A university gait laboratory needs a powered lower-limb exoskeleton that moves a seated or standing wearer's hips, knees and ankles through walking, sitting and stairs. Wearers have weak legs, keep their own shoes and use crutches. A separate hoist harness catches a fall. An attendant walks behind, steadies the machine by hand and must be able to stop it at once; letting the stop go must start nothing.

Researchers need the angle and torque of every driven joint, and heel and toe contact. They also mount their own phone (157 x 77 x 8 mm, 210 g) at the chest as a forward camera. The laboratory has hand tools and a technician, no machine shop, and wants few kinds of spares. Use is indoors, on dry level floors and stairs.

The maker is a small mechatronics firm. It and its regular suppliers cover casting, printing, machining, textiles, electronics, moulding, sheet metal, welding, forging and finishing.

| Item | Target or limit |
|---|---|
| Yearly volume | 20 |
| Wearer's weight | 1,000 N |
| Hip to knee, and knee to ankle | 380 to 440 mm each |
| Torque at each hip, knee and ankle | 35 N m |
| Speed at that torque | 120°/s |
| Hip travel | 90° forward, 20° back |
| Knee travel | straight to 90° bent |
| Ankle travel | 25° each way |
| Supply | carried battery, 22.4 V nominal |
| Walking on one charge | 1 h |
| Mass with the phone and its mount | 17.27 kg |
| Doorway to pass | 750 mm clear |
| Cost of parts and work | €15,000 each |

---

**1. What the joints must bear**

Six joints each need 35 N m at 120°/s. That is 35 x 2.09 = 73 W at the joint. A stumble can drive a joint harder, so I also check the structure at the reducer's momentary limit. The wearer's weight goes through his own legs and the footplates to the floor; the frame carries only itself and the joint torques.

**2. Drives at the joints**

- Motors on the back would lighten the legs. On a pulley of 40 mm radius their cables would pull 35 / 0.04 = 875 N, and sheath friction would spoil the torque reading.
- A direct motor would need 35 / 0.29 = 121 times the torque of the 355 g motor I can buy.
- I choose a flat 60 mm motor with a short size-25 strain wave gear of 160 to 1, on the joint's axis.

At 5.5 A and an assumed gear efficiency of 0.75 the drive gives 0.053 x 5.5 x 160 x 0.75 = 35 N m. The gear is rated at 47 N m and 152 N m momentarily. At 120°/s the motor needs 0.053 x 160 x 2.09 + 0.32 x 5.5 = 19.5 V, within the pack's 22.4 V.

All three axes need the same torque, so one drive serves six times; only its arms and the handed cover differ. That keeps both cost and spares down.

**3. Holding the gear true**

One crossed-roller ring, 50 x 66 x 8, carries each output. A sideways moment of 66 N m, at which the leg bar yields, is worth about 2 x 66 / 0.058 = 2.3 kN, against its 6.2 kN rating.

The gear's cup centres on a pilot with 0.01 mm of play. Its two dowel holes are 5.1 mm for 5 mm dowels, so they leave the centring to the pilot. Four M5 screws at an assumed 6 kN grip 4 x 6,000 x 0.15 x 0.015 = 54 N m. Above that the cup may slip slightly until the dowels bear.

**4. Measuring and stopping each joint**

A toothed belt, 48 to 22 teeth, turns a contactless potentiometer. The hip's 135° becomes 295°, under one turn, so the belt may go on at any tooth. A strain gauge bridge sits on the 40 x 10 mm neck of the fixed arm or, at the hip, of the hip plate. Bending there is 35,000 / 2,667 = 13 MPa at the edge, a small signal that needs calibration.

A hardened 8 mm pin runs in an arc groove as the end stop. At 152 N m it takes 152 / 0.038 = 4.0 kN, or about 150 MPa on the 3.3 mm of its full diameter that lies in the groove. There is no buffer; the controller slows the joint first. At the straight knee the drive must keep pressing with up to 35 N m, or a weak leg could give way; that puts only 35 / 0.038 = 0.92 kN on the pin.

**5. Legs that change length**

A 25 x 2 mm round tube would be almost six times as strong sideways as a 22 x 6 mm flat bar. It would also be 19 mm thicker beside the leg and need a key against turning. I take the flat bar, in aluminium 7075-T6, clamped in milled channels.

Holes 10 mm apart set either limb from 370 to 450 mm. At 152 N m fore and aft the span sees 152,000 / 484 = 314 MPa, against a yield of 503 MPa. Sideways it yields at 132 x 503 = 66 N m. The drilled ends are 8 mm thick, so they yield later, at 83 N m.

**6. Taking hip torque to the trunk**

A belt at the hip frame, 83 mm above the axis, would press with 35 / 0.083 = 420 N for each hip. The upper torso straps sit 292 mm up, where 35 N m needs 120 N. So a bent stay rises from each hip to a torso pad. A 1.5 mm 7075 frame under the pad joins stay and strap loops; the ABS shell only spreads pressure.

Bent 10 mm side bars bolt to a straight rear bar. A welded frame would fix the width; these holes set each hip drive from 185 to 230 mm off the middle.

**7. Feet that carry torque forward**

At 152 N m the footplate's front and rear screws, 176 mm apart, each take 152 / 0.176 = 864 N a row. A solid 4 mm footplate could bear this, but just ahead of the upright it would be only half as stiff as a 6 mm keel about 61 mm wide (97 x 4³ against 61 x 6³). The bracket's base therefore runs forward through the midsole as a keel, which sees about 210 MPa there. The turn into the upright is worse: an estimated 430 MPa, to be tested.

**8. Power, data and the stop**

Seven lithium iron phosphate cells give 22.4 V and 12 Ah, or 269 Wh. Full strokes at rated torque take 14 A a leg, 28 A in all. The pack gives 30 A; whether the other 2 A will feed the electronics has to be worked out. Each leg has a 16 A time-lag fuse.

The stop button stands on top of the rear battery box, before the attendant. It opens two relays in series, and only a separate start key lets them close again. Above 27 V, braking current goes into four 3.9 ohm resistors: 27² / 0.975 = 750 W. That is 187 W each, which their rating allows for only about 5 s; how long such braking lasts has to be worked out.

Four-core cables run from drive to drive down each leg, with power and CAN together. They loop across the hip and the knee and are tied to the limb. The sole's heel and toe sensors plug into the ankle drive.

**9. Making twenty a year**

- Arms, hip plates, foot brackets and extension bars: milled 7075, with channels open to the cutter.
- Housing, hub, pulley and motor plate: turned 7075, with bearing and gear seats finished round one axis.
- Covers, sensor mounts, battery box and controller case: sintered PA12. Two handed cover moulds at an assumed €8,000 each would add €800 to each of the first year's machines.
- Side bars and stays: laser-cut 5052-H32, which bends on a brake.
- Footplates, cuff brackets and torso frames: laser-cut 7075. Cuff carriers are rolled from it.
- Pads, treads and straps: cut from sheet and webbing.
- Bought: motors, gear sets, bearings, potentiometers, belts, gauges, sole sensors, cells, connectors, stop button and fasteners.

**10. Assembly and service**

1. Fit bearing, fixed arm, stop pin and gauges to the housing.
2. Add hub, pulley, position sensor, belt, guard and output arm.
3. Fit the gear's ring and cup, then lower in the motor with its wave generator.
4. Fit board, wiring and cover; tighten the socket nuts.
5. Bolt up the hip frame, then hip drives with torso brace, then the controller.
6. Join the lower drives with bars and cuff brackets; add the feet.
7. Slide in the battery, lock it with its thumb screw and clip on the camera. Then plug in and tie the cables.

A knee drive comes off after two plugs, the cuff brackets and the bar clamps are released. The battery leaves without tools.

**11. Check against the brief**

- Volume, 20: met; none of the maker's own pieces needs a mould.
- Weight, 1,000 N: met standing on a flat floor, at about 0.04 MPa under one sole; heel strike, push-off and a stair edge are to be tested.
- Limb lengths: met, 370 to 450 mm.
- Torque: not shown yet. The sum gives just 35 N m at all six joints, with nothing to spare, so the gear's efficiency has to be measured. A shortfall would need more current and heat the motor more; how long the motor can hold the torque in its unvented cover is to be tested.
- Speed: met by calculation at nominal voltage; on a nearly empty pack, which may sag below 19.5 V, to be tested. The 140°/s cap needs 22.5 V at full torque, so it depends on charge. Over the knee's last 5° before straight the speed is missed: the controller slows the joint to 30°/s ahead of the stop. How this suits walking is to be tested. Will the laboratory accept it? If not, the knee's stop needs a buffer, so that braking can start later.
- Travel: met. Hip 105° and 30°, knee straight to 100°, ankle 30° each way. A stop even 5° past straight would let the drive force a weak knee backward, so the shank arm's groove ends the travel at straight.
- Supply: met, 22.4 V.
- One hour: to be tested; it allows 12 A on average.
- Mass: missed. The estimate is 19.9 kg with wiring, about 15% over. Six drives with arms, near 1.6 kg each, and a 2.8 kg battery make 12.4 kg of it. Shedding 2.6 kg would take about 0.44 kg off each drive, which means designing it anew; will the laboratory instead accept the excess, with what the changes below add to it?
- Doorway: to be checked with the wider cable loops, which must keep within the 750 mm too; the knee's already reach about as far out as the handles. Over the handles it is 624 mm as set and 684 mm at the widest setting.
- Cost: not costed; parts and work have to be priced against the €15,000 before release. The common drive, printed covers and flat-cut parts serve it.
- Own shoes and repair by hand tools: to be tested.
- Sitting, crutches and steadying by hand: to be tested, with the laboratory's chairs, as the battery reaches 323 mm behind the hip axis, and with crutches beside the two side handles.
- Joint and sole readings: sensors fitted, accuracy to be tested.
- Phone mount: it fits the given phone; its hold in walking is to be tested.
- Stop: met in the circuit's logic, to be tested.

Trade-offs, and what must still change in them:

- A hard sideways stumble can bend an extension bar, so strength against it is missed. The moment of such a stumble has to be worked out and the bar thickened to bear it, at some cost in mass. The bearing, so far checked only at the present bar's 66 N m, and the arms must then bear it too. The cuffs push inboard of the bar and so twist it too; at 152 N m this is to be tested.
- There are no brakes, so a stopped joint can sink; the hoist harness matters. Slowing this is missed. A relay on each joint board must drop out once the pack is cut off, even while sinking joints feed the bus, and join the motor's windings through resistors, sized to keep braking within the gear's 152 N m. How the relay learns of the cut has to be worked out, as the leg cables carry only the bus and CAN; so have the speed of a fall, the resistors' heat and the room on the board.
- Leg cables flex at roughly 34 mm radius at the hip and 28 mm at the knee, where 52 mm is usual. This keeps the loops small but shortens their life. A core that breaks in mid-step would cut power to the joints below, so the loops must grow to 52 mm radius, though they will stand out farther. Until then a safe cable life is missed: the loops' lengths, ties and plug angles have to be worked out over the joints' whole travel.
- Short peaks, up to 26 A for five seconds, exceed the connectors' continuous 16 A. This stays open: the contacts' heating has to be worked out, and the controller must hold the peaks to what they bear.
- The controller is unsealed, which suits dry rooms only.
- The side bar has 0.2 mm of room in the hip plate, so some pairs will need fitting. The foot arm seats on its bracket at two levels, which also needs care.

The model that follows doesn't yet have the winding relays, thicker bars and wider cable loops. They hold up its release, and so do the open points above and the laboratory's answers on mass and the knee's speed.

design.py (build123d, millimetres) builds the pieces and their assembly, and ends with product, the parts list, where each made piece names the folder of its shop programs. Its other words: bodies: what moves as one, the first standing still; joins: how the copies of a body hold; joints: a tree, each at 0 in the pose drawn; stops: copies that meet at the end of a range; couples: gears, screws, belts and cables; order: each copy with the way it comes from, and how far; show: about six seconds of the product at work; carries: the load of its use; yearly: how many are made in a year; spec: the ratings, loads, sizes and flows of such a product; drives: what moves each axis; balances: it walks, flies, swims or balances; harnesses: wires and cables with their ends, holds and runs, cut to length. Part 1 of 4:

FILE: design.py
"""Powered lower-limb exoskeleton: a driven hip, knee and ankle on each leg."""
import math

from build123d import *


# ---- Skeleton. Leans are forward from upright.
THIGH, SHANK, ANKLE_HEIGHT = 410, 420, 95
HIP_OUT = 200  # from the middle plane to z = 0 of a hip drive
LEAN = {"pelvis": 3, "thigh": 5, "shank": 7, "foot": 0}
TRAVEL = {"hip": (-30, 105), "knee": (-100, 0), "ankle": (-30, 30)}  # the lower link's swing forward
RIGHT, LEFT = 1, -1

# ---- Ratings
VOLTS, DRIVE_AMPS, MOTOR_OHMS, MOTOR_KT, LEG_FUSE, BRAKE_OHMS = 22.4, 5.5, 0.32, 0.053, 16, 3.9
TOP_SPEED, CREEP_SPEED, CREEP_ANGLE = 140, 30, 5  # degrees a second; the board slows a joint over the last degrees before each stop

# ---- Fasteners. Screws go into tapped metal with medium thread-locker
PITCH = {3: 0.5, 4: 0.7, 5: 0.8, 6: 1, 8: 1.25}
TAP_DRILL = {3: 2.5, 4: 3.3, 5: 4.2, 6: 5, 8: 6.8}
CLEAR = {3: 3.4, 4: 4.5, 5: 5.5, 6: 6.6, 8: 9}
SINK = 2.24  # a countersunk head in diameters, ISO 10642
RUN_OUT = 3  # pitches drilled past a blind thread
RIVET_HOLE, TAPPING_PILOT, M3_WASHER, M4_WASHER = 4.2, 2.3, (3.2, 7, 0.5), (4.3, 9, 0.8)
PIN_GRIP, PIN_PLAY = 0.02, 0.03  # a dowel's hole is reamed so much under its size where it is pressed, and over where it slides

# ---- Drive: z runs outboard along the joint's axis
BEARING_BORE, BEARING_OD, BEARING_Z, BEARING_W = 50, 66, 20, 8  # slim crossed roller ring
NIP = 0.03  # each ring's seat is finished so much shallower than the ring measures
GEAR_RATIO, GEAR_OD, GEAR_PD, GEAR_Z, GEAR_TOP = 160, 85, 63.5, 40, 47  # short strain wave set, size 25
GEAR_PCD, GEAR_SCREWS = 75, 12
PILOT_PLAY = 0.01  # on the diameter of each pilot that centres the gear: the wave generator runs within 0.015 of the axis
CUP_Z, CUP_BORE, CUP_BOSS, CUP_BOSS_T, CUP_PCD, CUP_SCREWS, WASHER_T = 30, 20, 40, 3, 30, (30, 150, 210, 330), 1
DOWEL, HUB_PIN_L, HOUSING_PIN_L = 5, 30, 10
CUP_PIN_HOLE = 5.1  # reamed H7 to order: the pilot alone centres the cup, and the dowels take the torque that its screws don't grip
WAVE_Z, WAVE_BORE, WAVE_PCD = 40.7, 14, 22
SPIGOT, SPIGOT_LEAD, HUB_PCD, HUB_SCREWS, HUB_SCREW_Z = 16, 0.4, 34, 6, 4.5
DISC_R, WAIST_R, HOUSING_Z, FLANGE_TOP, WAIST_TOP, HOUSING_TOP, WALL_PCD, RING_SCREWS = 44.7, 42, 21, 29, 38, 51, 76, 8
MOTOR_Z, PLATE_WEB_Z, SEAL_Z, SEAL_W, SEAL_ROOT, O_RING = 54, 50.5, 48, 2, 41.35, (82, 1.5)
MOTOR_D, MOTOR_L, MOTOR_FLANGE, MOTOR_PILOT, MOTOR_PCD, MOTOR_SHAFT = 60, 38, 14, 22, 40, 8
ADAPTOR_Z, ADAPTOR_TOP, CROSS_PIN, CROSS_PIN_L, CROSS_PIN_Z = 35.6, 50, 2.5, 12, 38.4
BOARD_SCREWS, COVER_SCREWS, MOUNT_SCREWS = (30, 120, 270), (0, 180, 270), (70, 110)  # angles
COVER_SCREW_Z, MOUNT_SCREW_Z, MOUNT_SEAT_R = 25, 33.5, 45
BOARD_T, BOARD_Z, BOARD_BORE, BOARD_HOLE, LEAD_NOTCH = 1.6, 57, 62, 3.2, (36, 20)
PHASE_PADS, HALL_PLUG, MOTOR_OUTLETS, OUTLET_Z, SENSOR_PLUG_Y = 260, 6, (300, 314), 64.5, 58  # angles; outlets of phase and Hall leads
POWER_PIN, POWER_PIN_AT = 1.6, 2.2
BELT_PITCH, HUB_TEETH, SENSOR_TEETH, BELT_Z, BELT_W, CORD = 3, 48, 22, 11.2, 4, 0.38  # HTD 3M
TEETH_Z, TEETH_TOP, GROOVE_W, GROOVE_DEPTH = 10.5, 15.5, 2, 1.2
HUB_PULLEY_R, SENSOR_PULLEY_R = (n * BELT_PITCH / math.tau - CORD for n in (HUB_TEETH, SENSOR_TEETH))
SENSOR_Y, SHELF_Z, SHELF_TOP, GUARD_T, GUARD_HOLES = 52.5, 24, 26, 2, [(-14.5, 57), (14.5, 57)]
DRUM_R, TIP_R, COVER_Z, CONE_Z, POD_TOP, COVER_TOP, WALL = 47, 27.5, 8.6, 60, 67, 106, 2
SEAMS, SEAM_W, SEAM_DEPTH = (17, 59), 0.8, 0.5
POD_Y, POD_R, SOCKET_AT, SOCKET_ANGLES, SOCKET_BOSS, SOCKET_D, SOCKET_H = 50, 22, 44, (45, 135), 12.5, 14, 11
PANEL_THREAD, PANEL_FLAT, PANEL_NUT = 15, 6.9, (19, 2.4)  # an M12 socket for rear mounting: M15 x 1 with a flat

# ---- Arms and bars: y runs along the limb, in an arm away from its joint
ARM_T, ARM_W, OUTPUT_Z, FIXED_Z, RING_Z, RING_BORE = 10, 34, -2, 11, 16, 62
NECK_W, NECK_END, TAPER_END, ROOT_FILLET = 40, 59, 92, 8
RELIEF_START, SPINE_TIP, SPINE_ANGLE, RELIEF_FILLET = -9, 32, 35, 2
POCKET_R, POCKET_W, POCKET_ARC, POCKET_DEPTH = 30, 13, 160, 7.5
OUTPUT_END, OUTPUT_CLAMP, OUTPUT_CHANNEL = 160, 124, 53
FIXED_END, FIXED_CLAMP, FIXED_CHANNEL = 150, 106, 55
# Thigh and shank set from 370 to 450 (wearers of 1.5 to 1.85 m); other statures take optional bars of the same section
BAR_L, BAR_W, BAR_T, BAR_PITCH, BAR_HOLES, BAR_DROP = 260, 22, 6, 10, (6, 8), 74
BAR_BOSS, BAR_BLEND = 2, 4  # the drilled ends are thicker, so that a hole is stronger than the plain bar
GRUB_Z, GRUB_L, EDGE_SCREW_Y, EDGE_SCREW_Z, EDGE_THREAD = 3.4, 6, 58, 4, 10
CLAMP_SPAN, PROUD, CHANNEL_PLAY, CHANNEL_CORNER = 20, 0.2, 0.1, 4.5
SIGHT_HOLE, SIGHT_SPAN = 3, 16
STOP_R, STOP_PIN, STOP_PIN_L, STOP_GROOVE, STOP_DEPTH = 38, 8, 16, 8.4, 4.5
CAP_D, CAP_T = 76, 1
GAUGE_Y, HOOD_W, HOOD_END, HOOD_H = 48, 44, 55, 5.5
STEP_IN = FIXED_Z - OUTPUT_Z  # the legs narrow by a step at each drive

# ---- Hip frame: x forward and z up from the hip axis
FRAME_Z, FRAME_H, FRAME_T, FRAME_BACK, FRAME_BEND, FRAME_ROWS, FRAME_SEAT = 83, 40, 10, -182, 15, 20, 5
HIP_PLATE_W, HIP_PLATE_TOP, HIP_SCREW_X, DEPTH_PITCH = 90, 134, 30, 10
SIDE_FRONT, SIDE_END, HANDLE_X, HANDLE_D, HANDLE_L, GRIP_D = 42, 96, -146, 20, 96, 26
HANDLE_BORE, HOIST_X = (10, 66), -75  # a hoist ring takes the place of a screw in the side bar, near the centre of mass
SIDE_OUT = HIP_OUT + FIXED_Z + FRAME_SEAT
REAR_L, REAR_T, REAR_SCREWS, WIDTH_PITCH = 356, 8, (140, 170), 15
SADDLE_L, SADDLE_T, SADDLE_SCREW_Y, DOCK_SEAT = 160, 23, 30, 4
DOCK_L, DOCK_H, DOCK_T, DOCK_RISE = 140, 70, 18, 15  # the battery adaptor, and its middle above the frame's
DOVETAIL_W, DOVETAIL_DEPTH, DOVETAIL_ANGLE, LOCK_Z, LOCK_IN, LOCK_L = 104, 8, 60, 14, 20, 35
DOCK_WINDOW = (44, 48, 7)
DOVETAIL_LEAD = (12, 4)  # the tail's lower end narrows over this height by this much a side
BOX_D, BOX_L, BOX_H, BOX_WALL = 100, 180, 120, 3
BOX_PANEL, PANEL_RISE, PANEL_DEPTH, BOX_SEAM = (136, 70, 10), 4, 1, 5
KEY, KEY_T, KEY_AT, KEY_STUB, KEY_STUB_L = (18, 60, 2), 0.8, (-31, 40), (0, 23), 7
BOX_SCREWS, STOP_AT, GLAND_AT = (86, 166), (18, -62), (13, -3)
PACK, PACK_Y, PACK_PAD = (84, 133, 78), 11, 4
STOP_BOARD, STOP_BOARD_HOLES, STOP_BOARD_AT = (72, 90), (64, 82), (0, 31, 49)
PLUG_PEG = (-1, 36)
JACK_AT, JACK_THREAD, JACK_L = (0, 36), 8, 12  # the charger's socket in the left end
CASE_W, CASE_H, CASE_T, CASE_Y, CASE_WALL, CASE_BOARD_Z = 66, 92, 36, 146, 2.5, 15
CASE_SCREWS, CASE_FIX, MAIN_BOARD = (50, 76), (30, -34), (59, 85)
RESISTOR, RESISTOR_SCREW, RESISTOR_LEGS = (15.8, 20.7, 5), (0, -5), [(-5.08, 13.5), (5.08, 13.5)]  # TO-247
RESISTOR_X, RESISTOR_ROWS = 15.75, (-19, -2.4)
HEAT_PLATE, HEAT_TAB, HEAT_T, HEAT_SCREW = (27, -28, 7), (8, -39), 5, (0, -33)  # half widths and ends
PORT_PITCH, PORT_RISE, PORT_X = 22, 8, 21
CASE_SPLIT = CASE_BOARD_Z + BOARD_T + PORT_RISE

# ---- Torso brace
BRACE_LEAN, BRACE_Z, SHELL_T, PAD_T, PAD_BORDER = 5, -11, 2, 8, 12
BINDING_T, BINDING_LAP = 0.8, 4
BRACE_TOP, BRACE_WING, BRACE_TAIL = 368, 132, -48
BRACE_FRONT, BRACE_FLAT = 38, 73  # the flat side: its start ahead of the hip axis, and its length
FRONT_WING, REAR_WING = (56, 50, 55), (56, 30, 50)  # length, angle, outer radius
STRAP_HEIGHTS, LOOP_BACK, LOOP_LIFT, LOOP_SPACER = (187, 292), 33, 3, 16
LOOP_T, LOOP_BAR, LOOP_HEEL = 3, 6, 10
BRACE_RIVET, BRACE_HOLE = 6, 6.2
RIB_T, RIB_W, RIB_END, RIB_ROOT, UPRIGHT_W = 1.5, 32, 13, 6, (70, 46)  # the frame under each pad
STAY_T, STAY_W, STAY_TOP_W, STAY_RISE, STAY_ANGLE, STAY_TOP = 5, 80, 68, 56, 45, 72
WEB_T, TORSO_STRAP_W, STRAP_PAD = 1.5, 38, (124, 64, 4)
BELT_BENDS, BELT_GAP, BELT_LAP = {"Front": (24, 90 - FRONT_WING[1], 50), "Back": (16, 90 - REAR_WING[1], 66)}, 5, 40  # lead, angle and radius; the fold-back's gap and straight
SHOULDER_W, SHOULDER_Y, SHOULDER_SPLAY, SHOULDER_LAP = 25, 42, 6, 22
PHONE, PHONE_TILT, PHONE_OFF, PIVOT = (157, 77, 8), 30, 19, (19, 14)
JAW_PAD = (8, 32, 2)
JAW = PHONE[1] / 2 + 0.8 * JAW_PAD[2]

# ---- Cuffs: the carrier's outer corner radius, its flat behind the limb, the strap's radius, the height, and the carrier's height behind the limb
CUFFS = {"Thigh": (68, 26, 84, 64, 52), "Knee": (54, 20, 68, 42, 32), "Calf": (53, 12, 63, 64, 42), "Ankle": (36, 8, 44, 48, 42)}
CUFF_T, LINER_T, CUFF_FRONT, CUFF_BACK, CUFF_SHIFT, CUFF_STRAP_W = 4, 5, 38, 12, 10, 30
CUFF_SCREWS, CUFF_ROWS, BRACKET_T, BRACKET_RIM = (-13, 7), 20, 8, 6
TIP_ANGLE, TIP_L, TIP_H, TIP_RIVETS = 45, 24, 32, 14
LEAF_T, LEAF_ARC, LEAF_END = 1, 100, 16
BUCKLE_T, BUCKLE_SLOT, BUCKLE_BAR, BUCKLE_HEEL = 1.5, (14, 19), 4, 8
BUCKLE_AT = BUCKLE_HEEL + 0.1 + BRACKET_RIM - CUFF_SCREWS[0]  # its heel lies at the bracket's edge, which keeps it from turning
HOOK_T, HOOK_L, PULL_TAB = 3, 110, 20  # hook tape, with the pile that it grips; all webbing that it meets is loop-faced

# ---- Foot: x forward from the ankle axis
HEEL, TOE, HEEL_R, BALL_X, BALL_R, TOE_R = -58, 222, 45, 138, 57, 42
TREAD_T, MIDSOLE_T, SOLE_T, INSOLE_T = 3, 6, 4, 3
FOOT_ARM_W, FOOT_ARM_END, FOOT_CHANNEL, FOOT_SEAT, FOOT_SCREWS = 44, 78, 45, 6, (56, 70)
TONGUE_W, TONGUE_T, FOOT_FILLET, FOOT_SIDE = 30, 11, 4, 64
CHEEK_BACK, CHEEK_FRONT, CHEEK_HEEL, CHEEK_SLOPE = -28, 66, 16, [(62, 9, 12), (32, 21, 30)]  # the bracket's upright
KEEL_END, KEEL_HALF, KEEL_ROOT, KEEL_WAIST = 166, 16, (-24, 37), (110, 18)  # its base
SOLE_SCREWS, SOLE_ROWS, ARCH_HALF, ARCH_WINDOW, ARCH_AT = (-20, 156), 20, 48.6, (90, 22, 10), (50, 19)
INSTEP_X, INSTEP_W, INSTEP_TOP, HEEL_STRAP_Z, FOOT_STRAP_W, TUCK, STRAP_SPARE = 128, 50, 83, 32, 25, 24, 15
SOLE_CELLS, SOLE_TAIL, LEAD_FOOT, LEAD_RIVETS = (-40, 180), (86, 54, 64), (30, 37, 3), (18, 43)
FOOT_OUT = HIP_OUT - 2 * STEP_IN + OUTPUT_Z + FOOT_SEAT - FOOT_SIDE

UP = (Align.CENTER, Align.CENTER, Align.MIN)
DOWN = (Align.CENTER, Align.CENTER, Align.MAX)


# ======== Features that many pieces share
def sin(a):
    return math.sin(math.radians(a))


def cos(a):
    return math.cos(math.radians(a))


def around(d, angles, start=0):
    """Points on a circle, at these angles or evenly spaced if a count is given."""
    if isinstance(angles, int):
        angles = [start + 360 * k / angles for k in range(angles)]
    return [(d / 2 * cos(a), d / 2 * sin(a)) for a in angles]


def corners(w, h, x=0, y=0):
    return [(x + i * w / 2, y + j * h / 2) for i in (-1, 1) for j in (-1, 1)]


def level(points, z, under=False):
    return [Pos(x, y, z) * Rot(180 * under, 0, 0) for x, y in points]


def radial(r, z, angles):
    return [Rot(0, 0, a) * Pos(r, 0, z) * Rot(0, 90, 0) for a in angles]


def outline(points):
    """A face through points (x, y) or (x, y, corner radius)."""
    if sum(a[0] * b[1] - b[0] * a[1] for a, b in zip(points, [*points[1:], points[0]])) < 0:
        points = points[::-1]
    with BuildSketch() as face:
        Polygon(*[p[:2] for p in points], align=None)
        for x, y, r in (p for p in points if len(p) == 3):
            fillet(face.vertices().sort_by_distance((x, y, 0))[0], r)
    return face.sketch


def both_sides(half):
    return [*half, *[(-p[0], *p[1:]) for p in half[::-1]]]


def wrapped(circles):
    """The face inside a taut line round circles (x, y, r), taken anticlockwise."""
    pairs = list(zip(circles, [*circles[1:], circles[0]]))
    ways = [math.degrees(math.atan2(b[1] - a[1], b[0] - a[0]) - math.acos((a[2] - b[2]) / math.dist(a[:2], b[:2]))) for a, b in pairs]
    rim = lambda c, a: (c[0] + c[2] * cos(a), c[1] + c[2] * sin(a))
    with BuildSketch() as face:
        with BuildLine():
            for k, (a, b) in enumerate(pairs):
                ThreePointArc(rim(a, ways[k - 1]), rim(a, ways[k - 1] + (ways[k] - ways[k - 1]) % 360 / 2), rim(a, ways[k]))
                Line(rim(a, ways[k]), rim(b, ways[k]))
        make_face()
    return face.sketch


def turn(profile, mode=Mode.ADD):
    revolve(Plane.XZ * outline(profile), Axis.Z, mode=mode)


def raise_face(face, z0, z1, mode=Mode.ADD, plane=Plane.XY):
    extrude(plane.offset(z0) * face, z1 - z0, dir=plane.z_dir, mode=mode)


def rod(d, z0, z1, at=((0, 0),), mode=Mode.ADD):
    with Locations(*level(at, z0)):
        Cylinder(d / 2, z1 - z0, align=UP, mode=mode)


def block(x0, x1, y0, y1, z0, z1, mode=Mode.ADD):
    with Locations((x0, y0, z0)):
        Box(x1 - x0, y1 - y0, z1 - z0, align=Align.MIN, mode=mode)


def through(d, points):
    with Locations(*points):
        Hole(d / 2, 200)


def drilled(d, depth, places):
    with Locations(*places):
        Cylinder(d / 2, depth, align=DOWN, mode=Mode.SUBTRACT)


def tapped(d, depth, places):
    drilled(d, depth, places)
    drilled(TAP_DRILL[d], depth + RUN_OUT * PITCH[d], places)


def countersunk(d, depth, places):
    drilled(CLEAR[d], depth, places)
    with Locations(*places):
        Cone(d / 2, SINK * d / 2, (SINK - 1) * d / 2, align=DOWN, mode=Mode.SUBTRACT)


def turned(profile):
    with BuildPart() as piece:
        turn(profile)
    return piece.part


def tube(bore, d, length):
    return turned([(bore / 2, 0), (d / 2, 0), (d / 2, length), (bore / 2, length)])


class Strip:
    """Sheet of thickness t that runs along x. Its path has straight lengths and bends (angle, inner radius); a positive angle folds up."""

    def __init__(self, t, *path):
        self.t, self.path, self.marks, self.frames = t, path, [0], [Location()]
        for leg in path:
            if isinstance(leg, tuple):
                length = math.radians(abs(leg[0])) * (leg[1] + self.k(leg[1]) * t)
                move = Pos(0, 0, self.centre(leg)) * Rot(0, -leg[0], 0) * Pos(0, 0, -self.centre(leg))
            else:
                length, move = leg, Pos(leg, 0, 0)
            self.marks.append(self.marks[-1] + length)
            self.frames.append(self.frames[-1] * move)
        self.length = self.marks[-1]

    def k(self, radius):
        return 0.38 if radius <= self.t else 0.43 if radius <= 3 * self.t else 0.5

    def centre(self, bend):
        return bend[1] + self.t if bend[0] > 0 else -bend[1]

    def at(self, leg, x=0, y=0, z=0):
        return self.frames[leg] * Pos(x, y, z)


def flat_piece(blank, t):
    with BuildPart() as piece:
        raise_face(blank, 0, t)
    return piece.part


def bend_zone(blank, strip, n):
    """What a bend makes of its part of the blank; the edges stay square to the sheet."""
    (angle, _), start, end, steps = strip.path[n], strip.marks[n], strip.marks[n + 1], 8
    axis = Axis((0, 0, strip.centre(strip.path[n])), (0, -angle, 0))
    stations = [start + (end - start) * k / steps for k in range(steps + 1)]
    cuts = [Compound(blank.intersect(Edge.make_line((x, -1000), (x, 1000))).edges()).bounding_box() for x in stations]
    low, high = min(c.min.Y for c in cuts), max(c.max.Y for c in cuts)
    shaped = any(c.size.Y < high - low - 0.01 for c in cuts)
    section = lambda y0, y1, more: Plane.YZ * outline([(y0, -more), (y1, -more), (y1, strip.t + more), (y0, strip.t + more)])
    with BuildPart() as zone:
        revolve(section(low - shaped, high + shaped, 0), axis, abs(angle))
        if shaped:
            loft([section(c.min.Y, c.max.Y, 1).rotate(axis, abs(angle) * k / steps) for k, c in enumerate(cuts)], mode=Mode.INTERSECT)
    return zone.part


def formed(blank, strip):
    with BuildPart() as piece:
        for n, leg in enumerate(strip.path):
            if isinstance(leg, tuple):
                start, end = strip.marks[n:n + 2]
                for arm in (blank & oblong(end - start + 0.2, 2000, x=(start + end) / 2)).faces():
                    add(strip.at(n) * bend_zone(arm, strip, n))
            else:
                window = outline([(0, -1000), (leg, -1000), (leg, 1000), (0, 1000)])
                add(strip.at(n) * flat_piece(Pos(-strip.marks[n], 0) * blank & window, strip.t))
    return piece.part


def pierced(face, *holes):
    """The face less round holes, each entry (diameter, points)."""
    with BuildSketch() as blank:
        add(face)
        for d, points in holes:
            with Locations(*points):
                Circle(d / 2, mode=Mode.SUBTRACT)
    return blank.sketch


def oblong(w, h, r=0, x=0, y=0):
    return outline([(x + i * w / 2, y + j * h / 2, *([r] if r else [])) for i, j in ((-1, -1), (1, -1), (1, 1), (-1, 1))])


def band(strip, width, r=0):
    return oblong(strip.length, width, r, strip.length / 2)


def disc(d):
    with BuildSketch() as face:
        Circle(d / 2)
    return face.sketch


# ======== The drive
BEARING_TOP = BEARING_Z + BEARING_W
GEAR_HOLES = around(GEAR_PCD, GEAR_SCREWS)
RING_HOLES = around(WALL_PCD, RING_SCREWS, 180 / RING_SCREWS)
RING_SEATS = {RING_Z: [p for p in RING_HOLES if p[1] > RELIEF_START], FIXED_Z: [p for p in RING_HOLES if p[1] < RELIEF_START]}
# The arm's neck screw and the housing's dowel each lie at the top of their own piece, and meet one of a pair of holes in the other: right leg or left
WALL_TOP, WALL_PAIR = around(WALL_PCD, [90]), around(WALL_PCD, SOCKET_ANGLES)
HUB_HOLES = around(HUB_PCD, HUB_SCREWS)
CUP_HOLES, HUB_PINS = around(CUP_PCD, CUP_SCREWS), around(CUP_PCD, 2, 90)
MOTOR_HOLES, WAVE_HOLES = around(MOTOR_PCD, 3), around(WAVE_PCD, 3, 90)
BOARD_HOLES = around(GEAR_PCD, BOARD_SCREWS)
PLATE_HOLES = [p for p in GEAR_HOLES if p not in BOARD_HOLES]
SOCKETS, SOCKET_TOP = around(2 * SOCKET_AT, SOCKET_ANGLES), BOARD_Z + BOARD_T + SOCKET_H
SOCKET_PLACES = [Pos(*at) * Rot(0, 0, angle) for at, angle in zip(SOCKETS, SOCKET_ANGLES)]  # a socket's pins, its flat and the cover's hole all turn together
HOUSING_THREAD, NECK_THREAD, GEAR_THREAD, SIDE_THREAD, CAP_THREAD, HANDLE_THREAD = 8.5, 7.5, 7.5, 6, 9, 18

# Turned outlines as (r, z). Each runs from an end face inward: low and high end, outside and inside.
HOUSING = {
    "low": [(DISC_R - 0.5, HOUSING_Z), (DISC_R, HOUSING_Z + 0.5), (DISC_R, FLANGE_TOP)],
    "high": [(DISC_R - 0.4, HOUSING_TOP), (DISC_R, HOUSING_TOP - 0.4), (DISC_R, FLANGE_TOP)],
    "low bore": [(BEARING_OD / 2 + 0.5, HOUSING_Z), (BEARING_OD / 2, HOUSING_Z + 0.5), (BEARING_OD / 2, BEARING_TOP), (RING_BORE / 2, BEARING_TOP)],  # bearing seat 66 H6
    "high bore": [(GEAR_OD / 2 + 0.4, HOUSING_TOP), (GEAR_OD / 2, HOUSING_TOP - 0.9), (GEAR_OD / 2, GEAR_Z), (33.5, GEAR_Z), (33, GEAR_Z - 0.5), (33, CUP_Z + 0.5),
                  (RING_BORE / 2, CUP_Z + 0.5), (RING_BORE / 2, BEARING_TOP)]}  # gear seat 85 H6
PILOT_R, CUP_PILOT_R = SPIGOT / 2 - 0.02, (CUP_BORE - PILOT_PLAY) / 2
HUB = {
    "low": [(PILOT_R - 0.8, OUTPUT_Z), (PILOT_R, OUTPUT_Z + 0.8), (PILOT_R, BEARING_Z), (BEARING_BORE / 2 - 0.5, BEARING_Z), (BEARING_BORE / 2, BEARING_Z + 0.5),
            (BEARING_BORE / 2, BEARING_TOP - NIP), (27, BEARING_TOP - NIP), (27, CUP_Z - 0.3)],  # bearing seat 50 h6
    "high": [(CUP_PILOT_R - 0.5, CUP_Z + 2.8), (CUP_PILOT_R, CUP_Z + 2.3), (CUP_PILOT_R, CUP_Z), (26.7, CUP_Z), (27, CUP_Z - 0.3)]}
PULLEY_Z = OUTPUT_Z + ARM_T
HUB_PULLEY = {
    "low": [(20.7, PULLEY_Z), (21, PULLEY_Z + 0.3), (21, TEETH_Z), (HUB_PULLEY_R, TEETH_Z), (HUB_PULLEY_R, TEETH_TOP), (27, TEETH_TOP), (27, BEARING_Z - 0.3)],
    "high": [(26.7, BEARING_Z), (27, BEARING_Z - 0.3)],
    "low bore": [(SPIGOT / 2 + 0.5, PULLEY_Z), (SPIGOT / 2, PULLEY_Z + 0.5), (SPIGOT / 2, BEARING_Z - 0.5)],
    "high bore": [(SPIGOT / 2 + 0.5, BEARING_Z), (SPIGOT / 2, BEARING_Z - 0.5)]}
PLATE_R, PLATE_BOSS = (GEAR_OD - PILOT_PLAY) / 2, MOTOR_D / 2
MOTOR_PLATE = {
    "low": [(PLATE_R - 0.3, GEAR_TOP), (PLATE_R, GEAR_TOP + 0.3)],
    "high": [(PLATE_BOSS - 0.3, MOTOR_Z), (PLATE_BOSS, MOTOR_Z - 0.3), (PLATE_BOSS, HOUSING_TOP), (PLATE_R - 0.3, HOUSING_TOP), (PLATE_R, HOUSING_TOP - 0.3), (PLATE_R, GEAR_TOP + 0.3)],
    "low bore": [(33, GEAR_TOP), (33, GEAR_TOP + 1), (26, GEAR_TOP + 1), (26, PLATE_WEB_Z), (MOTOR_PILOT / 2 + 0.3, PLATE_WEB_Z), (MOTOR_PILOT / 2, PLATE_WEB_Z + 0.3)],
    "high bore": [(MOTOR_PILOT / 2 + 0.5, MOTOR_Z), (MOTOR_PILOT / 2, MOTOR_Z - 0.5), (MOTOR_PILOT / 2, PLATE_WEB_Z + 0.3)]}
ADAPTOR_R = (WAVE_BORE - PILOT_PLAY) / 2
INPUT_ADAPTOR = {
    "low": [(ADAPTOR_R - 0.4, ADAPTOR_Z), (ADAPTOR_R, ADAPTOR_Z + 0.4), (ADAPTOR_R, GEAR_TOP), (14.5, GEAR_TOP), (14.5, ADAPTOR_TOP - 0.3)],
    "high": [(14.2, ADAPTOR_TOP), (14.5, ADAPTOR_TOP - 0.3)],
    "low bore": [(MOTOR_SHAFT / 2 + 0.3, ADAPTOR_Z), (MOTOR_SHAFT / 2, ADAPTOR_Z + 0.3), (MOTOR_SHAFT / 2, ADAPTOR_TOP - 0.4)],
    "high bore": [(MOTOR_SHAFT / 2 + 0.4, ADAPTOR_TOP), (MOTOR_SHAFT / 2, ADAPTOR_TOP - 0.4)]}
HANDLE = {"low": [(HANDLE_D / 2 - 0.5, 0), (HANDLE_D / 2, 0.5)], "high": [(HANDLE_D / 2 - 1, HANDLE_L), (HANDLE_D / 2, HANDLE_L - 1)]}


def section(ends):
    low, high = ends.get("low bore", [(0, ends["low"][0][1])]), ends.get("high bore", [(0, ends["high"][0][1])])
    return list(dict.fromkeys([*ends["low"], *ends["high"][::-1], *high, *low[::-1]]))


COVER_TAPS, MOUNT_TAPS = radial(DISC_R, COVER_SCREW_Z, COVER_SCREWS), radial(WAIST_R, MOUNT_SCREW_Z, MOUNT_SCREWS)


def make_gear_housing():
    with BuildPart() as housing:
        turn(section(HOUSING))
        turn([(WAIST_R, FLANGE_TOP), (DRUM_R, FLANGE_TOP), (DRUM_R, WAIST_TOP), (WAIST_R, WAIST_TOP)], Mode.SUBTRACT)
        tapped(3, GEAR_THREAD, level(GEAR_HOLES, GEAR_Z))
        tapped(3, HOUSING_THREAD, level(RING_HOLES, HOUSING_Z, True))
        tapped(4, NECK_THREAD, level(WALL_PAIR, HOUSING_Z, True))
        for d, past in ((DOWEL - PIN_GRIP, 0.8), (DOWEL - 0.25, 1.5)):
            drilled(d, HOUSING_PIN_L / 2 + past, level(WALL_TOP, HOUSING_Z, True))
        tapped(3, SIDE_THREAD, COVER_TAPS + MOUNT_TAPS)
    return housing.part


def make_output_hub():
    with BuildPart() as hub:
        turn(section(HUB))
        through(5, HUB_HOLES)
        through(5, CUP_HOLES)
        through(DOWEL - PIN_GRIP, HUB_PINS)  # two dowels key cup, hub, pulley and arm together
        tapped(4, CAP_THREAD, level([(0, 0)], OUTPUT_Z, True))
    return hub.part


def make_hub_pulley():
    with BuildPart() as pulley:
        turn(section(HUB_PULLEY))
        with BuildSketch(Plane.XY.offset(TEETH_Z)):
            with PolarLocations(HUB_PULLEY_R - GROOVE_DEPTH + 2, HUB_TEETH):
                SlotOverall(4, GROOVE_W)
        extrude(amount=TEETH_TOP - TEETH_Z, mode=Mode.SUBTRACT)
        through(CLEAR[5], HUB_HOLES)
        through(DOWEL + PIN_PLAY, HUB_PINS)
    return pulley.part


def make_motor_plate():
    with BuildPart() as plate:
        turn(section(MOTOR_PLATE))
        turn([(SEAL_ROOT, SEAL_Z), (PLATE_R + 1, SEAL_Z), (PLATE_R + 1, SEAL_Z + SEAL_W), (SEAL_ROOT, SEAL_Z + SEAL_W)], Mode.SUBTRACT)
        through(CLEAR[3], GEAR_HOLES)
        countersunk(4, MOTOR_Z - PLATE_WEB_Z, level(MOTOR_HOLES, PLATE_WEB_Z, True))
    return plate.part


def make_input_adaptor():
    with BuildPart() as adaptor:
        turn(section(INPUT_ADAPTOR))
        through(3, WAVE_HOLES)
        drilled(CROSS_PIN, WAVE_BORE, radial(WAVE_BORE / 2, CROSS_PIN_Z, [0]))
    return adaptor.part


def make_cup_washer():
    return flat_piece(pierced(disc(CUP_BOSS), (CUP_BORE + 0.5, [(0, 0)]), (CLEAR[5], CUP_HOLES)), WASHER_T)


def make_hub_cap():
    return flat_piece(pierced(disc(CAP_D), (CLEAR[4], [(0, 0)])), CAP_T)


def pod(inset=0.0, boss_inset=None):
    """The cover's outline: the drum, a boss at each socket and the pod between them."""
    boss = SOCKET_BOSS - (inset if boss_inset is None else boss_inset)
    return wrapped([(0, 0, DRUM_R - inset), (*SOCKETS[0], boss), (0, POD_Y, POD_R - inset), (*SOCKETS[1], boss)])


def panel_hole(play):
    """Its flat takes the torque of the plug's ring."""
    return disc(PANEL_THREAD + 2 * play) & oblong(20, 20, y=PANEL_FLAT + play - 10)


def drive_cover(side):
    slope = (DRUM_R - TIP_R) / (COVER_TOP - CONE_Z)
    fall, roof, scoop = slope * (POD_TOP - CONE_Z), POD_TOP - WALL, PANEL_NUT[0] + 2
    on_arm = lambda w, end: Rot(0, 0, -45 * side) * oblong(w, 24, 2, y=end - 12)
    with BuildPart() as room:
        turn([(0, roof), (DRUM_R - fall - 1.8, roof), (TIP_R - 1.5, COVER_TOP - WALL, 2), (0, COVER_TOP - WALL)])
        rod(scoop + 3.4, roof, COVER_TOP, SOCKETS, Mode.SUBTRACT)
        raise_face(pod(WALL), COVER_Z, CONE_Z)
        raise_face(on_arm(HOOD_W - 2 * WALL, HOOD_END - WALL), HOUSING_Z, HOUSING_Z + HOOD_H - WALL)
        loft([Pos(0, 0, CONE_Z) * pod(WALL), Pos(0, 0, roof) * pod(WALL + slope * (roof - CONE_Z), WALL + 1)], ruled=True)
    with BuildPart() as cover:
        turn([(0, POD_TOP), (DRUM_R - fall - 0.4, POD_TOP), (TIP_R, COVER_TOP, 4), (0, COVER_TOP)])
        rod(scoop, POD_TOP, COVER_TOP, SOCKETS, Mode.SUBTRACT)  # room for the plugs
        raise_face(pod(), COVER_Z, CONE_Z)
        loft([Pos(0, 0, CONE_Z) * pod(), Pos(0, 0, POD_TOP) * pod(fall, 1.4)], ruled=True)
        for z in SEAMS:
            raise_face(pod(-1) - pod(SEAM_DEPTH), z - SEAM_W, z, Mode.SUBTRACT)
        raise_face(on_arm(HOOD_W, HOOD_END), HOUSING_Z, HOUSING_Z + HOOD_H)  # a hood over the gauges
        add(room.part, mode=Mode.SUBTRACT)
        for place in SOCKET_PLACES:
            raise_face(place * panel_hole(0.15), roof - 1, POD_TOP, Mode.SUBTRACT)
        raise_face(on_arm(NECK_W + 7, HOOD_END + 3), COVER_Z, HOUSING_Z + 0.6, Mode.SUBTRACT)  # the fixed arm passes here
        drilled(CLEAR[3], 4, radial(DRUM_R + 1, COVER_SCREW_Z, COVER_SCREWS))
        drilled(6.4, 1.2, radial(DRUM_R + 1, COVER_SCREW_Z, COVER_SCREWS))
    return cover.part


def make_right_drive_cover():
    return drive_cover(RIGHT)


def make_left_drive_cover():
    return drive_cover(LEFT)


def make_sensor_mount():
    """A saddle in the housing's waist, a slotted shelf that sets the belt's tension, and two posts for the belt's guard."""
    top = WAIST_TOP - 0.3
    with BuildPart() as mount:
        raise_face(outline(both_sides([(19, 34), (19, 57), (10, 66)])), SHELF_Z, top)
        block(-7.5, 7.5, 34, SENSOR_Y + 8.5, SHELF_TOP, top, Mode.SUBTRACT)
        raise_face(oblong(6.4, 20, 3.1, y=SENSOR_Y - 6), SHELF_Z, SHELF_TOP, Mode.SUBTRACT)
        rod(6.4, COVER_Z + GUARD_T, SHELF_Z, GUARD_HOLES)
        drilled(TAPPING_PILOT, 10, level(GUARD_HOLES, COVER_Z + GUARD_T, True))
        rod(2 * WAIST_R, COVER_Z, top, mode=Mode.SUBTRACT)
        rod(2 * DISC_R + 1, COVER_Z, FLANGE_TOP + 0.3, mode=Mode.SUBTRACT)
        raise_face(pod(WALL + 0.4), COVER_Z, BOARD_Z, Mode.INTERSECT)
        drilled(CLEAR[3], 14, radial(MOUNT_SEAT_R + 10, MOUNT_SCREW_Z, MOUNT_SCREWS))
        drilled(6.4, 20, radial(MOUNT_SEAT_R + 20, MOUNT_SCREW_Z, MOUNT_SCREWS))
    return mount.part


def make_belt_guard():
    """The pod's floor; it goes on after the belt."""
    with BuildPart() as guard:
        raise_face(pod(WALL + 0.4) & oblong(100, 50, y=47), COVER_Z, COVER_Z + GUARD_T)
        through(2 * DISC_R - 3, [(0, 0)])
        countersunk(3, GUARD_T, level(GUARD_HOLES, COVER_Z - 0.5, True))
        through(CLEAR[3], GUARD_HOLES)
    return guard.part


def make_joint_board():
    pins = [p for k in (-1, 1) for p in around(2 * (SOCKET_AT + k * POWER_PIN_AT), SOCKET_ANGLES)]
    notch = Rot(0, 0, sum(MOTOR_OUTLETS) / 2) * oblong(*LEAD_NOTCH, 3, LEAD_NOTCH[0] / 2)  # passes the motor's leads
    return flat_piece(pierced(pod(WALL + 0.5), (BOARD_BORE, [(0, 0)]), (BOARD_HOLE, BOARD_HOLES), (POWER_PIN, pins)) - notch, BOARD_T)


# ======== Arms and bars
def arm_outline(half):
    """A disc with an arm along +y, blended at its root."""
    with BuildSketch() as face:
        Circle(DISC_R)
        add(outline(both_sides([(half[0][0], 0), *half])))
        fillet([v for v in face.vertices() if v.Y > 1 and abs(math.hypot(v.X, v.Y) - DISC_R) < 0.01], ROOT_FILLET)
    return face.sketch


def leg_arm_outline(end):
    return arm_outline([(NECK_W / 2, NECK_END + 3, 40), (ARM_W / 2, TAPER_END, 40), (ARM_W / 2, end, 4)])


def foot_arm_outline():
    return arm_outline([(FOOT_ARM_W / 2, FOOT_ARM_END, 4)])


def hip_plate_outline():
    return arm_outline([(NECK_W / 2, NECK_END, 7), (HIP_PLATE_W / 2, NECK_END, 11), (HIP_PLATE_W / 2, HIP_PLATE_TOP, 14)])


def clamp_holes(at):
    return [(0, at - CLAMP_SPAN / 2), (0, at + CLAMP_SPAN / 2)]


def sight_holes(at):
    """The bar shows in these, a step of length apart."""
    return [(x, at + (k - 2.5) * BAR_PITCH) for x in (-SIGHT_SPAN / 2, SIGHT_SPAN / 2) for k in range(6)]


def edge_taps(w, y, z):
    """In both edges of an arm: +x is the front of a right leg's fixed arm."""
    return [Pos(0, y) * place for place in radial(w / 2, z, (0, 180))]


OUTPUT_GRUBS, FIXED_GRUBS = edge_taps(ARM_W, OUTPUT_CLAMP, OUTPUT_Z + GRUB_Z), edge_taps(ARM_W, FIXED_CLAMP, FIXED_Z + GRUB_Z)
NECK_TAPS = edge_taps(NECK_W, EDGE_SCREW_Y, FIXED_Z + EDGE_SCREW_Z)


def stop_pin_at(joint, side):
    return around(2 * STOP_R, [270 + side * sum(TRAVEL[joint]) / 2])[0]


def stop_arc(joint):
    """Half the angle between the groove's end centres, so that the pin meets them at the ends of travel."""
    return (TRAVEL[joint][1] - TRAVEL[joint][0]) / 2 - math.degrees((STOP_GROOVE - STOP_PIN) / 2 / STOP_R)


def curved_slot(r, middle, half, width):
    with BuildSketch() as slot:
        SlotArc(Edge.make_circle(r, start_angle=middle - half, end_angle=middle + half), width)
    return slot.sketch


def stop_groove(joint):
    return curved_slot(STOP_R, 90, stop_arc(joint), STOP_GROOVE)


def disc_pocket():
    return curved_slot(POCKET_R, 270, POCKET_ARC / 2, POCKET_W)


def channel(width, start, z, depth):
    raise_face(oblong(width + CHANNEL_PLAY, 200, CHANNEL_CORNER, y=start + 100), z, z + depth, Mode.SUBTRACT)


def output_disc(face, joint):
    with BuildPart() as arm:
        raise_face(face, OUTPUT_Z, PULLEY_Z)
        through(SPIGOT, [(0, 0)])
        turn([(0, PULLEY_Z), (SPIGOT / 2 + SPIGOT_LEAD, PULLEY_Z), (0, PULLEY_Z - SPIGOT / 2 - SPIGOT_LEAD)], Mode.SUBTRACT)
        through(CLEAR[5], HUB_HOLES)
        rod(10, OUTPUT_Z, HUB_SCREW_Z, HUB_HOLES, Mode.SUBTRACT)
        through(DOWEL + PIN_PLAY, HUB_PINS)
        raise_face(stop_groove(joint), PULLEY_Z - STOP_DEPTH, PULLEY_Z, Mode.SUBTRACT)
        raise_face(disc_pocket(), OUTPUT_Z, OUTPUT_Z + POCKET_DEPTH, Mode.SUBTRACT)
    return arm.part


def output_arm(joint):
    with BuildPart() as arm:
        add(output_disc(leg_arm_outline(OUTPUT_END), joint))
        channel(BAR_W, OUTPUT_CHANNEL, OUTPUT_Z, BAR_T - PROUD)
        through(CLEAR[6], clamp_holes(OUTPUT_CLAMP))
        through(SIGHT_HOLE, sight_holes(OUTPUT_CLAMP))
        drilled(3, GRUB_L, OUTPUT_GRUBS)
    return arm.part


def make_thigh_arm():
    return output_arm("hip")


def make_shank_arm():
    return output_arm("knee")


def make_foot_arm():
    with BuildPart() as arm:
        add(output_disc(foot_arm_outline(), "ankle"))
        channel(TONGUE_W, FOOT_CHANNEL, OUTPUT_Z, FOOT_SEAT)
        countersunk(6, ARM_T, level([(0, y) for y in FOOT_SCREWS], PULLEY_Z))
    return arm.part


LEG_STOPS = [stop_pin_at("knee", RIGHT), stop_pin_at("ankle", RIGHT), stop_pin_at("knee", LEFT)]
HIP_STOPS = [stop_pin_at("hip", RIGHT), stop_pin_at("hip", LEFT)]
HIP_HOLES = corners(2 * HIP_SCREW_X, FRAME_ROWS, y=FRAME_Z)
CASE_HOLES = [(k * CASE_FIX[0] / 2, CASE_Y + CASE_FIX[1]) for k in (-1, 1)]
HEAT_TAP = [(HEAT_SCREW[0], CASE_Y + HEAT_SCREW[1])]
RING_RECESS = BEARING_OD + 0.2


def spine_edge(x):
    return x, SPINE_TIP + abs(x) * sin(SPINE_ANGLE) / cos(SPINE_ANGLE)


def belt_relief():
    x, y = spine_edge(26)
    return outline([(0, SPINE_TIP, 3), *both_sides([(x, y, 9), (65, y, 9), (65, RELIEF_START, 9)])])


def fixed_ring(face, stops):
    """The ring that clamps the bearing. It is thin only over the belt: the neck keeps its full thickness, and runs in as a spine that is screwed to the housing."""
    with BuildPart() as relief:
        raise_face(belt_relief(), FIXED_Z, RING_Z)
        fillet(relief.edges().group_by(Axis.Z)[-1], RELIEF_FILLET)
    with BuildPart() as arm:
        raise_face(face, FIXED_Z, HOUSING_Z)
        add(relief.part, mode=Mode.SUBTRACT)
        countersunk(4, ARM_T, level(WALL_TOP, FIXED_Z, True))
        through(DOWEL + PIN_PLAY, WALL_PAIR)
        through(RING_BORE, [(0, 0)])
        rod(RING_RECESS, BEARING_Z + NIP, HOUSING_Z, mode=Mode.SUBTRACT)
        for z, points in RING_SEATS.items():
            countersunk(3, ARM_T, level(points, z, True))
        through(STOP_PIN - PIN_GRIP, stops)
    return arm.part


def make_fixed_arm():
    with BuildPart() as arm:
        add(fixed_ring(leg_arm_outline(FIXED_END), LEG_STOPS))
        channel(BAR_W, FIXED_CHANNEL, FIXED_Z, BAR_T - PROUD)
        through(CLEAR[6], clamp_holes(FIXED_CLAMP))
        through(SIGHT_HOLE, sight_holes(FIXED_CLAMP + BAR_PITCH))
        drilled(3, GRUB_L, FIXED_GRUBS)
        drilled(3, EDGE_THREAD, NECK_TAPS)
    return arm.part


def make_hip_plate():
    half = (FRAME_H + 2 * CHANNEL_PLAY) / 2
    with BuildPart() as plate:
        add(fixed_ring(hip_plate_outline(), HIP_STOPS))
        block(-60, 60, FRAME_Z - half, FRAME_Z + half, FIXED_Z, FIXED_Z + FRAME_SEAT, Mode.SUBTRACT)
        through(CLEAR[5], HIP_HOLES)
        through(4, CASE_HOLES)
        through(3, HEAT_TAP)
    return plate.part


BAR_POINTS = [(0, end * (BAR_L / 2 - BAR_PITCH * (k + 1))) for end, count in zip((-1, 1), BAR_HOLES) for k in range(count)]
BAR_SPAN = [end * (BAR_L / 2 - BAR_PITCH * (count + 1)) for end, count in zip((-1, 1), BAR_HOLES)]


def bar_outline():
    return oblong(BAR_W, BAR_L, 5)


def make_extension_bar():
    """Sideways it yields at 66 N m in the plain span and 83 at a hole. The wearer's own legs carry his weight: a hoist takes him by a harness."""
    with BuildPart() as bar:
        raise_face(bar_outline(), -BAR_BOSS, BAR_T)
        raise_face(oblong(BAR_SPAN[1] - BAR_SPAN[0], 20, BAR_BLEND, sum(BAR_SPAN) / 2, -10), -BAR_W, BAR_W, Mode.SUBTRACT, Plane.YZ)
        through(CLEAR[6], BAR_POINTS)
    return bar.part


# ======== Cuffs: x runs back from the bar and z inboard. A stiff carrier lies behind the limb and leaves the front open.
# A thin leaf, which the hand bends aside, wraps the inner side. The strap runs over it, through the buckle, and back onto itself.
CUFF_START = Pos(-CUFF_FRONT, 0, 0)
CUFF_BUCKLE = Pos(-BUCKLE_AT, 0, -BUCKLE_T) * Rot(0, 0, 180)

def past_fold(gap):
    """Where a strap leaves its fold round a buckle's bar; gap lies between its two runs."""
    return Pos(BUCKLE_SLOT[1] + math.sqrt(gap**2 - BUCKLE_T**2) / 2, 0, (BUCKLE_T + gap) / 2)


def carrier_strip(size):
    corner, back = CUFFS[size][:2]
    return Strip(CUFF_T, CUFF_FRONT + CUFF_BACK, (90, corner - CUFF_T), back, (TIP_ANGLE, corner - CUFF_T), TIP_L)


def cuff_holes(x=0, y=0):
    return [(x + dx, y + k * CUFF_ROWS / 2) for dx in CUFF_SCREWS for k in (-1, 1)]


def tip_holes(start=0):
    return [(start + TIP_L / 2, k * TIP_RIVETS / 2) for k in (-1, 1)]


def cuff_blank(size):
    """It narrows behind the limb, which leaves over 25 between the knee's two carriers at full flexion."""
    strip, (high, behind) = carrier_strip(size), CUFFS[size][3:]
    taper = [(strip.marks[3], behind / 2), (strip.marks[4], TIP_H / 2)] * (behind > TIP_H)
    half = [(0, high / 2, 12), (strip.marks[1], high / 2), (strip.marks[2], behind / 2), *taper, (strip.length, TIP_H / 2, 6)]
    face = outline([*half, *[(p[0], -p[1], *p[2:]) for p in half[::-1]]])
    return pierced(face, (RIVET_HOLE, [(CUFF_FRONT - BUCKLE_AT, 0), *tip_holes(strip.marks[4])]), (CLEAR[4], cuff_holes(CUFF_FRONT))), strip


def leaf_blank(size):
    front, high = CUFFS[size][2:4]
    strip = Strip(LEAF_T, TIP_L, (LEAF_ARC, front - CUFF_T - LEAF_T), LEAF_END)
    return pierced(band(strip, high, 14), (RIVET_HOLE, tip_holes())), strip


def liner_blank(size):
    (corner, back, front, high, _), inset = CUFFS[size], CUFF_T + LINER_T
    step = LEAF_T / sin(TIP_ANGLE)  # up onto the leaf
    strip = Strip(LINER_T, CUFF_FRONT + CUFF_BACK, (90, corner - inset), back - step, (TIP_ANGLE, corner - inset), TIP_L + step * cos(TIP_ANGLE),
                  (LEAF_ARC, front - inset - LEAF_T), LEAF_END)
    return pierced(band(strip, high, 14), (9.5, cuff_holes(CUFF_FRONT))), strip


def cuff_strap_strips(size):
    """The strap from its free end, and the hook tape on that end."""
    front, lead, r = CUFFS[size][2], 3, 6
    span = (CUFF_START * carrier_strip(size).at(5, z=front)).position - (CUFF_BUCKLE * past_fold(HOOK_T) * Pos(lead, 0, WEB_T + r)).position
    across = math.sqrt(span.length**2 - (front - r) ** 2)
    swing = math.degrees(math.atan2(span.Z, -span.X) - math.atan2(front - r, across))
    wrap, over = math.degrees((HOOK_L - across) / (front + WEB_T)), WEB_T + HOOK_T
    return (Strip(WEB_T, PULL_TAB, (-wrap, front + over), across, (-swing, r + over), lead, (-180, HOOK_T / 2), lead, (swing, r), across, (270 - TIP_ANGLE - swing, front), TIP_L),
            Strip(HOOK_T, (-wrap, front + WEB_T), across))


def cuff_strap_blank(size):
    strip = cuff_strap_strips(size)[0]
    return pierced(band(strip, CUFF_STRAP_W), (RIVET_HOLE, tip_holes(strip.marks[-2]))), strip


def tape(strip, width):
    return formed(band(strip, width), strip)


def make_cuff_hook_tape(size):
    return tape(cuff_strap_strips(size)[1], CUFF_STRAP_W)


def make_thigh_cuff():
    return formed(*cuff_blank("Thigh"))


def make_thigh_leaf():
    return formed(*leaf_blank("Thigh"))


def make_thigh_liner():
    return formed(*liner_blank("Thigh"))


def make_thigh_strap():
    return formed(*cuff_strap_blank("Thigh"))


def make_knee_cuff():
    return formed(*cuff_blank("Knee"))


def make_knee_leaf():
    return formed(*leaf_blank("Knee"))


def make_knee_liner():
    return formed(*liner_blank("Knee"))


def make_knee_strap():
    return formed(*cuff_strap_blank("Knee"))


def make_calf_cuff():
    return formed(*cuff_blank("Calf"))


def make_calf_leaf():
    return formed(*leaf_blank("Calf"))


def make_calf_liner():
    return formed(*liner_blank("Calf"))


def make_calf_strap():
    return formed(*cuff_strap_blank("Calf"))


def make_ankle_cuff():
    return formed(*cuff_blank("Ankle"))


def make_ankle_leaf():
    return formed(*leaf_blank("Ankle"))


def make_ankle_liner():
    return formed(*liner_blank("Ankle"))


def make_ankle_strap():
    return formed(*cuff_strap_blank("Ankle"))


def make_cuff_bracket():
    fixing, clamp = cuff_holes(y=CUFF_SHIFT), clamp_holes(0)
    return flat_piece(pierced(wrapped([(*clamp[0], 9), *[(*fixing[k], BRACKET_RIM) for k in (2, 3, 1, 0)]]), (4, fixing), (6, clamp)), BRACKET_T)


def buckle(strap, nose, heel, bar, t, hole):
    half, end = strap / 2 + 5, BUCKLE_SLOT[1] + bar
    with BuildPart() as plate:
        raise_face(outline([(-heel, -nose, 4), (12, -half, 3), (end, -half, 3), (end, half, 3), (12, half, 3), (-heel, nose, 4)]), 0, t)
        raise_face(oblong(BUCKLE_SLOT[1] - BUCKLE_SLOT[0], strap + 2, round(t / 2, 1), sum(BUCKLE_SLOT) / 2), 0, t, Mode.SUBTRACT)
        through(hole, [(0, 0)])
    return plate.part


def make_cuff_buckle():
    return buckle(CUFF_STRAP_W, 12, BUCKLE_HEEL, BUCKLE_BAR, BUCKLE_T, RIVET_HOLE)


def make_strap_loop():
    return buckle(TORSO_STRAP_W, 5, LOOP_HEEL, LOOP_BAR, LOOP_T, BRACE_HOLE)


def make_strap_tail():
    return flat_piece(oblong(205, 25, 2, 92), WEB_T)


# ======== Hip frame and battery
FRAME_CORNER = FRAME_BEND + FRAME_T
SADDLE_HOLES = corners(2 * SADDLE_SCREW_Y, FRAME_ROWS)
REAR_HOLES = [p for y in REAR_SCREWS for p in corners(2 * y, FRAME_ROWS)]
DOCK_HOLES = [(x, y - DOCK_RISE) for x, y in SADDLE_HOLES]
LOCK_TAP = Pos(-DOCK_L / 2, LOCK_Z, DOCK_T - DOVETAIL_DEPTH / 2) * Rot(0, -90, 0)
FLARE = DOVETAIL_DEPTH * cos(DOVETAIL_ANGLE) / sin(DOVETAIL_ANGLE)
DOCK_GAP = 0.3
BOX_FLOOR, BOX_ROOF = BOX_WALL - BOX_H / 2, BOX_H / 2 - BOX_WALL
JACK = Pos(JACK_AT[0], BOX_L / 2, JACK_AT[1]) * Rot(-90, 0, 0)
PACK_TOP, PACK_SOCKET = BOX_FLOOR + PACK_PAD + PACK[2], (8, -PACK[1] / 2 - 6, 16)


def side_bar_blank():
    strip = Strip(FRAME_T, SIDE_FRONT - FRAME_BACK - FRAME_CORNER, (90, FRAME_BEND), SIDE_OUT - FRAME_CORNER - SIDE_END)
    depths = [SIDE_FRONT + x + DEPTH_PITCH * k for x in (-HIP_SCREW_X, HIP_SCREW_X) for k in range(3)]
    widths = [strip.length + SIDE_END - REAR_SCREWS[1] + WIDTH_PITCH * k for k in range(-1, 5)]
    holes = [(x, y) for x in depths + widths for y in (-FRAME_ROWS / 2, FRAME_ROWS / 2)]
    return pierced(band(strip, FRAME_H, 4), (CLEAR[5], holes), (CLEAR[8], [(SIDE_FRONT - x, 0) for x in (HANDLE_X, HOIST_X)])), strip


def make_side_bar():
    return formed(*side_bar_blank())


def make_rear_bar():
    return flat_piece(pierced(oblong(REAR_L, FRAME_H), (5, REAR_HOLES + SADDLE_HOLES)), REAR_T)


def make_handle():
    with BuildPart() as handle:
        turn(section(HANDLE))
        tapped(8, HANDLE_THREAD, level([(0, 0)], 0, True))
        drilled(*HANDLE_BORE, level([(0, 0)], HANDLE_L))
    return handle.part


def make_saddle():
    """z runs back from the rear bar, whose edges its lips enclose."""
    low, high = -FRAME_H / 2 - 5, FRAME_H / 2 + 5
    with BuildPart() as saddle:
        raise_face(outline(both_sides([(SADDLE_L / 2, low, 4), (SADDLE_L / 2, high, 4), (62, high, 30), (36, high + 14, 40)])), -REAR_T, FRAME_T + SADDLE_T)
        fillet(saddle.edges().group_by(Axis.Z)[-1], 2)
        block(-SADDLE_L, SADDLE_L, -FRAME_H / 2 - 0.2, FRAME_H / 2 + 0.2, -REAR_T, 0, Mode.SUBTRACT)
        for x in (-58, 0, 58):
            raise_face(oblong(36, 34, 5, x), 0, FRAME_T + SADDLE_T - 4, Mode.SUBTRACT)
        through(CLEAR[5], SADDLE_HOLES)
    return saddle.part
